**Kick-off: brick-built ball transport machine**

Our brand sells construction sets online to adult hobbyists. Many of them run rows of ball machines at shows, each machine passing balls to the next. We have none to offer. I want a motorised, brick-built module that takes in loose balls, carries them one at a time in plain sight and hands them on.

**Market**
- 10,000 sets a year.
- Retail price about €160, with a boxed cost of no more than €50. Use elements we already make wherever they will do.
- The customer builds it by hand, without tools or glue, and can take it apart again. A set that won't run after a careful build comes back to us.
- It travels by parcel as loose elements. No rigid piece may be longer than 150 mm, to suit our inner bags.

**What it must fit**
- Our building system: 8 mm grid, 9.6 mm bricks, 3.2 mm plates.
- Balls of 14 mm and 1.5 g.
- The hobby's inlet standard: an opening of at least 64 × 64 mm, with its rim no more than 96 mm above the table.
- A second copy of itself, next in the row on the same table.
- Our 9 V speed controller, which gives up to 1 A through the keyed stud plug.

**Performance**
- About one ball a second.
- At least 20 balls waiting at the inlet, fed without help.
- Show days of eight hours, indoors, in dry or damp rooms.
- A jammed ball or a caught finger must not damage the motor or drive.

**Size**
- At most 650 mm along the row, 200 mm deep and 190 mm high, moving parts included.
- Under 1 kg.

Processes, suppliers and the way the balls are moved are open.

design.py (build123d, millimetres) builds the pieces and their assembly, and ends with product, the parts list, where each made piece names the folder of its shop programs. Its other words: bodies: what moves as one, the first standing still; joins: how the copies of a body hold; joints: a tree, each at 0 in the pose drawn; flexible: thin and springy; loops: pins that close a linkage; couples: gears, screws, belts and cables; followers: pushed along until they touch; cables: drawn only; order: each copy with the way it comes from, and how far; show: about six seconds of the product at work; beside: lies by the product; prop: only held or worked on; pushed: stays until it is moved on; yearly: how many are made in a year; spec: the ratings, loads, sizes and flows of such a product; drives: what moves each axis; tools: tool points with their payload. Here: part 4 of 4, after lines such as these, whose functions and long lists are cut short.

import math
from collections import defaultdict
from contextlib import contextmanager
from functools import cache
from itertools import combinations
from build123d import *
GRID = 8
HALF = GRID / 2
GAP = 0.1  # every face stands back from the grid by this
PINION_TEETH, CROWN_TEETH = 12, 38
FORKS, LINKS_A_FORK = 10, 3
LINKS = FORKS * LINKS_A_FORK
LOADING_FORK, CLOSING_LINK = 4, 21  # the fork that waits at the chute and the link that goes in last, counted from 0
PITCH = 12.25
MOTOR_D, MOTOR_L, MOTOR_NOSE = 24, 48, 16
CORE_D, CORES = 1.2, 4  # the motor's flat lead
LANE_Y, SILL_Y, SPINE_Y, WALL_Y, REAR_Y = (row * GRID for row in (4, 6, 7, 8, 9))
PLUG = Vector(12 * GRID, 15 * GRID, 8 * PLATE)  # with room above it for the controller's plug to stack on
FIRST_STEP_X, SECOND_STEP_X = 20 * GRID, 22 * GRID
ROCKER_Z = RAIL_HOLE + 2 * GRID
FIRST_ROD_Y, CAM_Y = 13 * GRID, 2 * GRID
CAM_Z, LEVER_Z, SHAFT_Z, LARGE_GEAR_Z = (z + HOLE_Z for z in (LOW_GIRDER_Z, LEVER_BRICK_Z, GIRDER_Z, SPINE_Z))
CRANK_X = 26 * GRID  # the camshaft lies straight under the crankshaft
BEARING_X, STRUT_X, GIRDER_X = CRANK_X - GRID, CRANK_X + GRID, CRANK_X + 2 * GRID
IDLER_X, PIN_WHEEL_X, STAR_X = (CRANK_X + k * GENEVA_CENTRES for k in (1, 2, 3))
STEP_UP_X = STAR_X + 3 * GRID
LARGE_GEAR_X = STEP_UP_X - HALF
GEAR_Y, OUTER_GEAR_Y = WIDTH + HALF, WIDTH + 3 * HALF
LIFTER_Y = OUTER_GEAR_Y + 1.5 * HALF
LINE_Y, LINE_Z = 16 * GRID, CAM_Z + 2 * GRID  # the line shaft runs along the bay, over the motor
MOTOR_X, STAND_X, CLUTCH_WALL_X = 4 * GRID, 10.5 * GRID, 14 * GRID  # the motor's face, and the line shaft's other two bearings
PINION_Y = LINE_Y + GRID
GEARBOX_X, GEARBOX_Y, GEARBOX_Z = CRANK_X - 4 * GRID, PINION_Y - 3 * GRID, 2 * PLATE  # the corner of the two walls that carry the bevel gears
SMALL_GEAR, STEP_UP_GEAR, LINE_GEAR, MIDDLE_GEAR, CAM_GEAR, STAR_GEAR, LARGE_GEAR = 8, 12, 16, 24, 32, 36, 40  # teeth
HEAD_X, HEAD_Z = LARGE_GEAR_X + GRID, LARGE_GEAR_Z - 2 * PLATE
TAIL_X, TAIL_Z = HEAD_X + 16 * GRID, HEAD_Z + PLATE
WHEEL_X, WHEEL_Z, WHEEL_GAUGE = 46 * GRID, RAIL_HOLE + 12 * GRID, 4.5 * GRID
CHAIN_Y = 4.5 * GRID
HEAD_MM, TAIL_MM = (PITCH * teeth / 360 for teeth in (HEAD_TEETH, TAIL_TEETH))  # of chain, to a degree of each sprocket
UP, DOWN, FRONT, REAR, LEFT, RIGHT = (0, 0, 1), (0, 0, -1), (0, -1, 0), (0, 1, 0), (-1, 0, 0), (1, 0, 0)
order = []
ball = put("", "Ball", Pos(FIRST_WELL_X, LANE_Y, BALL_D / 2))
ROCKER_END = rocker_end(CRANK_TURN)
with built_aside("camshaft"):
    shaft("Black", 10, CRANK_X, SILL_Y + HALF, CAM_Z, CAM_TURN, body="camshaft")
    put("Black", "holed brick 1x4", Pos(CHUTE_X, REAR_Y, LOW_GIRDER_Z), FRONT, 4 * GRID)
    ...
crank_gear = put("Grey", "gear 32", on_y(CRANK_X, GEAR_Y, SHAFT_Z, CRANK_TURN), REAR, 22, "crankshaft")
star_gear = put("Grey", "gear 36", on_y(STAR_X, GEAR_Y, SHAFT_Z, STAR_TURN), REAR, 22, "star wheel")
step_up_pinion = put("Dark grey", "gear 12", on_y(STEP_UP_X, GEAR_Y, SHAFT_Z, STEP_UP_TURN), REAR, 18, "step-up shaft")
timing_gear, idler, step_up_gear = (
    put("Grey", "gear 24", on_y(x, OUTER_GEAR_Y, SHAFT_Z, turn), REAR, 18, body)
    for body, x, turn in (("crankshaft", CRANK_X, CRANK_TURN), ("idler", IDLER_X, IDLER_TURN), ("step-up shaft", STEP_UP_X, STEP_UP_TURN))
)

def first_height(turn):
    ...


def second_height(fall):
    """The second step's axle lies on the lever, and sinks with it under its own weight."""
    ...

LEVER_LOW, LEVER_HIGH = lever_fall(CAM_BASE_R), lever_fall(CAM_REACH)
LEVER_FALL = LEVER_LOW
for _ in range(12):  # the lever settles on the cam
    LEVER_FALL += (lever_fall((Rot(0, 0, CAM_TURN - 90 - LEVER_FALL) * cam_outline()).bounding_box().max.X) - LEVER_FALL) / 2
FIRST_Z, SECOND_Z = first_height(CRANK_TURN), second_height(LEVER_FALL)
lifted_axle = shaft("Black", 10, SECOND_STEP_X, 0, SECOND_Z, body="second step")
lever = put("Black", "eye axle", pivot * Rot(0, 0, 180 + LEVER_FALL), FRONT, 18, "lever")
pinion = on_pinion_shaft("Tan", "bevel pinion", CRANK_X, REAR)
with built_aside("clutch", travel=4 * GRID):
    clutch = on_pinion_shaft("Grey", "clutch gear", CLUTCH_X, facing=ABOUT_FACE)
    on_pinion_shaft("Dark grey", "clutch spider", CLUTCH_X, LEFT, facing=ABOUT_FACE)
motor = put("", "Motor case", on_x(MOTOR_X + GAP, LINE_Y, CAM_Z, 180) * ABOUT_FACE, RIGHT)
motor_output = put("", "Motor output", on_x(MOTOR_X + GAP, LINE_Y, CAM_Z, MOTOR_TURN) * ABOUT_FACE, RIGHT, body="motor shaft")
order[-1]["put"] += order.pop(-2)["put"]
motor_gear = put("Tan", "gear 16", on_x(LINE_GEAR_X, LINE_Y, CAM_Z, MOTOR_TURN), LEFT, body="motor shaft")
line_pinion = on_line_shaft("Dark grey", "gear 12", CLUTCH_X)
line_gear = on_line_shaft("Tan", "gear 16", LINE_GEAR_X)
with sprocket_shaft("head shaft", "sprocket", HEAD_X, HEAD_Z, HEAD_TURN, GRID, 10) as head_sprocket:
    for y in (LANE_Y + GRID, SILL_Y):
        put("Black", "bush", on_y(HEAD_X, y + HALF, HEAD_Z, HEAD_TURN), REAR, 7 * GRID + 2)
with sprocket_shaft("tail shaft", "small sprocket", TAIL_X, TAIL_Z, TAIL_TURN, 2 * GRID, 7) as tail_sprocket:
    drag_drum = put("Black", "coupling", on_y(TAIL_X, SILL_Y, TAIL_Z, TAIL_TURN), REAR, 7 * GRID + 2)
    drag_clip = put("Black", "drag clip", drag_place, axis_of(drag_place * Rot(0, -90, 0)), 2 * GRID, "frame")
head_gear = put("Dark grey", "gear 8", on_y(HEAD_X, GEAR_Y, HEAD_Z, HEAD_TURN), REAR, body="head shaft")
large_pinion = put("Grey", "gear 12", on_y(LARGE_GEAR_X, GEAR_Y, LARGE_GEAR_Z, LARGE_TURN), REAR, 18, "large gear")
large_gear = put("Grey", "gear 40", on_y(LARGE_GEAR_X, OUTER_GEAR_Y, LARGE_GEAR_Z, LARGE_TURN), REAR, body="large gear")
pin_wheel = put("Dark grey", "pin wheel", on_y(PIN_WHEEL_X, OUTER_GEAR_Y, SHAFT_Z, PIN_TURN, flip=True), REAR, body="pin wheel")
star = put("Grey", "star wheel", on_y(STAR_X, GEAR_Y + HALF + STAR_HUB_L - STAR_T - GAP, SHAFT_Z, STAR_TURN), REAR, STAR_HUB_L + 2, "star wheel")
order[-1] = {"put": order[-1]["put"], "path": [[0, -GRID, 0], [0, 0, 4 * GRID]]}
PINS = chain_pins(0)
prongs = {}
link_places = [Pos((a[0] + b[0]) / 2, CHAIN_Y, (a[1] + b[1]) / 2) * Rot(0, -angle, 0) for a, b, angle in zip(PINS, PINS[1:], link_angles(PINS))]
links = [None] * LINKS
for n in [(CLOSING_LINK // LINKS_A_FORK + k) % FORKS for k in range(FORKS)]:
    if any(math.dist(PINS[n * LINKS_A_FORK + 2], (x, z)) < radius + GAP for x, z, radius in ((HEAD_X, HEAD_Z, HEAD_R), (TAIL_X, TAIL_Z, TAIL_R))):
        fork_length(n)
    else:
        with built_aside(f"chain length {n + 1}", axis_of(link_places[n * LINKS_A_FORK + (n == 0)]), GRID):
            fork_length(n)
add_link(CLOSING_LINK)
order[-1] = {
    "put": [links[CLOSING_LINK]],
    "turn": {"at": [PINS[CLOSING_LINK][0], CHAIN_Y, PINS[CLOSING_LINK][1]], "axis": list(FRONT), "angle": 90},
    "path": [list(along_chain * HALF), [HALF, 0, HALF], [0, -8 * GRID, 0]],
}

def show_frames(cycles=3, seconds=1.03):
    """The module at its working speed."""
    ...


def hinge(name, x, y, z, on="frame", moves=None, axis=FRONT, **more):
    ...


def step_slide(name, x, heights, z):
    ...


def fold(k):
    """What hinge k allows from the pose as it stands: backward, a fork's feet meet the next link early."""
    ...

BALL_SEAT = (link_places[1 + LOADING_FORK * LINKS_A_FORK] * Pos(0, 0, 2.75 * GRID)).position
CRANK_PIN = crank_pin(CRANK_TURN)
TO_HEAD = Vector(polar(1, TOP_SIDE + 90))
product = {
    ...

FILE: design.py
    "joints": [
        hinge("motor", MOTOR_X + HALF, LINE_Y, CAM_Z, moves="motor shaft", axis=LEFT),
        hinge("line shaft", STAND_X, LINE_Y, LINE_Z, axis=RIGHT),
        hinge("pinion shaft", GEARBOX_X + HALF, PINION_Y, CAM_Z, axis=RIGHT),
        hinge("camshaft", CRANK_X, REAR_Y + HALF, CAM_Z),
        hinge("lever", STRUT_X, CAM_Y, LEVER_Z, range=[math.floor(LEVER_HIGH - LEVER_FALL), math.ceil(LEVER_LOW - LEVER_FALL)]),
        *[hinge(name, x, REAR_Y + HALF, SHAFT_Z) for name, x in (("crankshaft", CRANK_X), ("idler", IDLER_X), ("pin wheel", PIN_WHEEL_X), ("star wheel", STAR_X), ("step-up shaft", STEP_UP_X))],
        hinge("first rod", CRANK_PIN[0], FIRST_ROD_Y, CRANK_PIN[1], on="crankshaft"),
        step_slide("first step", FIRST_STEP_X, [first_height(turn) for turn in range(360)], FIRST_Z),
        step_slide("second step", SECOND_STEP_X, [second_height(LEVER_LOW) - 2 * GAP, second_height(LEVER_HIGH)], SECOND_Z),
        hinge("lifting link", FIRST_STEP_X, LIFTER_Y, FIRST_Z, on="first step"),
        hinge("rocker", STRUT_X, OUTER_GEAR_Y, ROCKER_Z),
        hinge("large gear", LARGE_GEAR_X, REAR_Y + HALF, LARGE_GEAR_Z),
        hinge("head shaft", HEAD_X, CHAIN_Y, HEAD_Z),
        hinge("tail shaft", TAIL_X, CHAIN_Y, TAIL_Z, holds_by=[drag_clip, drag_drum]),
        hinge("support wheels", WHEEL_X, CHAIN_Y, WHEEL_Z),
        # The chain runs without end or stop. Its travel is that of one link while this crosses the top run
        {"name": "chain", "type": "slide", "on": "frame", "moves": "link 1", "at": list(link_places[0].position), "axis": [TO_HEAD.X, 0, TO_HEAD.Y], "range": [0, 9 * PITCH]},
        *[hinge(f"hinge {k}", PINS[k][0], CHAIN_Y, PINS[k][1], f"link {k}", f"link {k + 1}", range=fold(k), limp=True) for k in range(1, LINKS)],
    ],
    "loops": [
        *[{"between": [body, "lifting link"], "at": [ROCKER_END[0], y, ROCKER_END[1]], "axis": list(FRONT)} for body, y in (("first rod", FIRST_ROD_Y), ("rocker", OUTER_GEAR_Y))],
        {"between": [f"link {LINKS}", "link 1"], "at": [PINS[0][0], CHAIN_Y, PINS[0][1]], "axis": list(FRONT)},
    ],
    "couples": [
        {"follows": "line shaft", "drive": "motor", "ratio": 1, "between": [line_gear, motor_gear]},
        {"follows": "pinion shaft", "drive": "line shaft", "ratio": -STEP_UP_GEAR / MIDDLE_GEAR, "between": [clutch, line_pinion]},
        {"follows": "camshaft", "drive": "pinion shaft", "ratio": PINION_TEETH / CROWN_TEETH, "between": [crown, pinion]},
        {"follows": "crankshaft", "drive": "camshaft", "ratio": -1, "between": [crank_gear, cam_gear]},
        {"follows": "idler", "drive": "crankshaft", "ratio": -1, "between": [idler, timing_gear]},
        {"follows": "pin wheel", "drive": "idler", "ratio": -1, "between": [pin_wheel, idler]},
        {"follows": "step-up shaft", "drive": "star wheel", "ratio": -STAR_GEAR / STEP_UP_GEAR, "between": [step_up_pinion, star_gear]},
        {"follows": "large gear", "drive": "step-up shaft", "ratio": -MIDDLE_GEAR / LARGE_GEAR, "between": [large_gear, step_up_gear]},
        {"follows": "head shaft", "drive": "large gear", "ratio": -STEP_UP_GEAR / SMALL_GEAR, "between": [head_gear, large_pinion]},
        # Every link meshes in its turn; each couple names one that lies in its sprocket now
        {"follows": "chain", "drive": "head shaft", "ratio": HEAD_MM, "between": [links[9], head_sprocket]},
        {"follows": "tail shaft", "drive": "chain", "ratio": 1 / TAIL_MM, "between": [tail_sprocket, links[-2]]},
    ],
    "followers": [
        {"joint": "lever", "between": [lever, cam], "toward": 1},
        {"joint": "second step", "between": [lifted_axle, lever], "toward": -1},
        {"joint": "star wheel", "between": [star, pin_wheel], "pushed": True},
    ],
    "tools": [{"on": prongs[f"link {LOADING_FORK * LINKS_A_FORK + 2}"], "at": list(BALL_SEAT), "payload_kg": 0.0015}],  # one ball in a fork
    # The full 9 V gives 370 rpm under load, and so 58 crank turns and 58 forks a minute; the kick needs this full speed.
    # The crankshaft needs 0.045 N m, the motor 0.009; the clutch slips at 0.17 N m on the crankshaft, a quarter of the motor's stall.
    "drives": [{"joint": "motor", "by": [motor, motor_output], "rated": 0.04, "peak": 0.11, "speed": 2400, "brake": False}],
    # One rail: up to 9 V DC, 0.2 A running and 0.7 A at stall, from an outside speed controller that is also the stop switch.
    # It enters at the plug. The inner two cores of the flat lead feed the motor's poles; the outer two carry the system's
    # steady 9 V and 0 V, which this motor does not use. The motor has no brake, encoder or sensor.
    "cables": [
        {
            "d": CORE_D,
            "finish": "black rubber",
            "through": [
                ["frame", [MOTOR_X + MOTOR_L, LINE_Y + aside, CAM_Z], list(RIGHT)],
                ["frame", [PLUG.X, PLUG.Y + GRID + aside, PLUG.Z + HALF], list(RIGHT)],
            ],
        }
        for aside in ((k - (CORES - 1) / 2) * (CORE_D + GAP) for k in range(CORES))
    ],
    "beside": [ball],
    "order": order,
    "show": show_frames(),
    "spec": {"grams": 860, "volts": 9, "watts": 2},
}
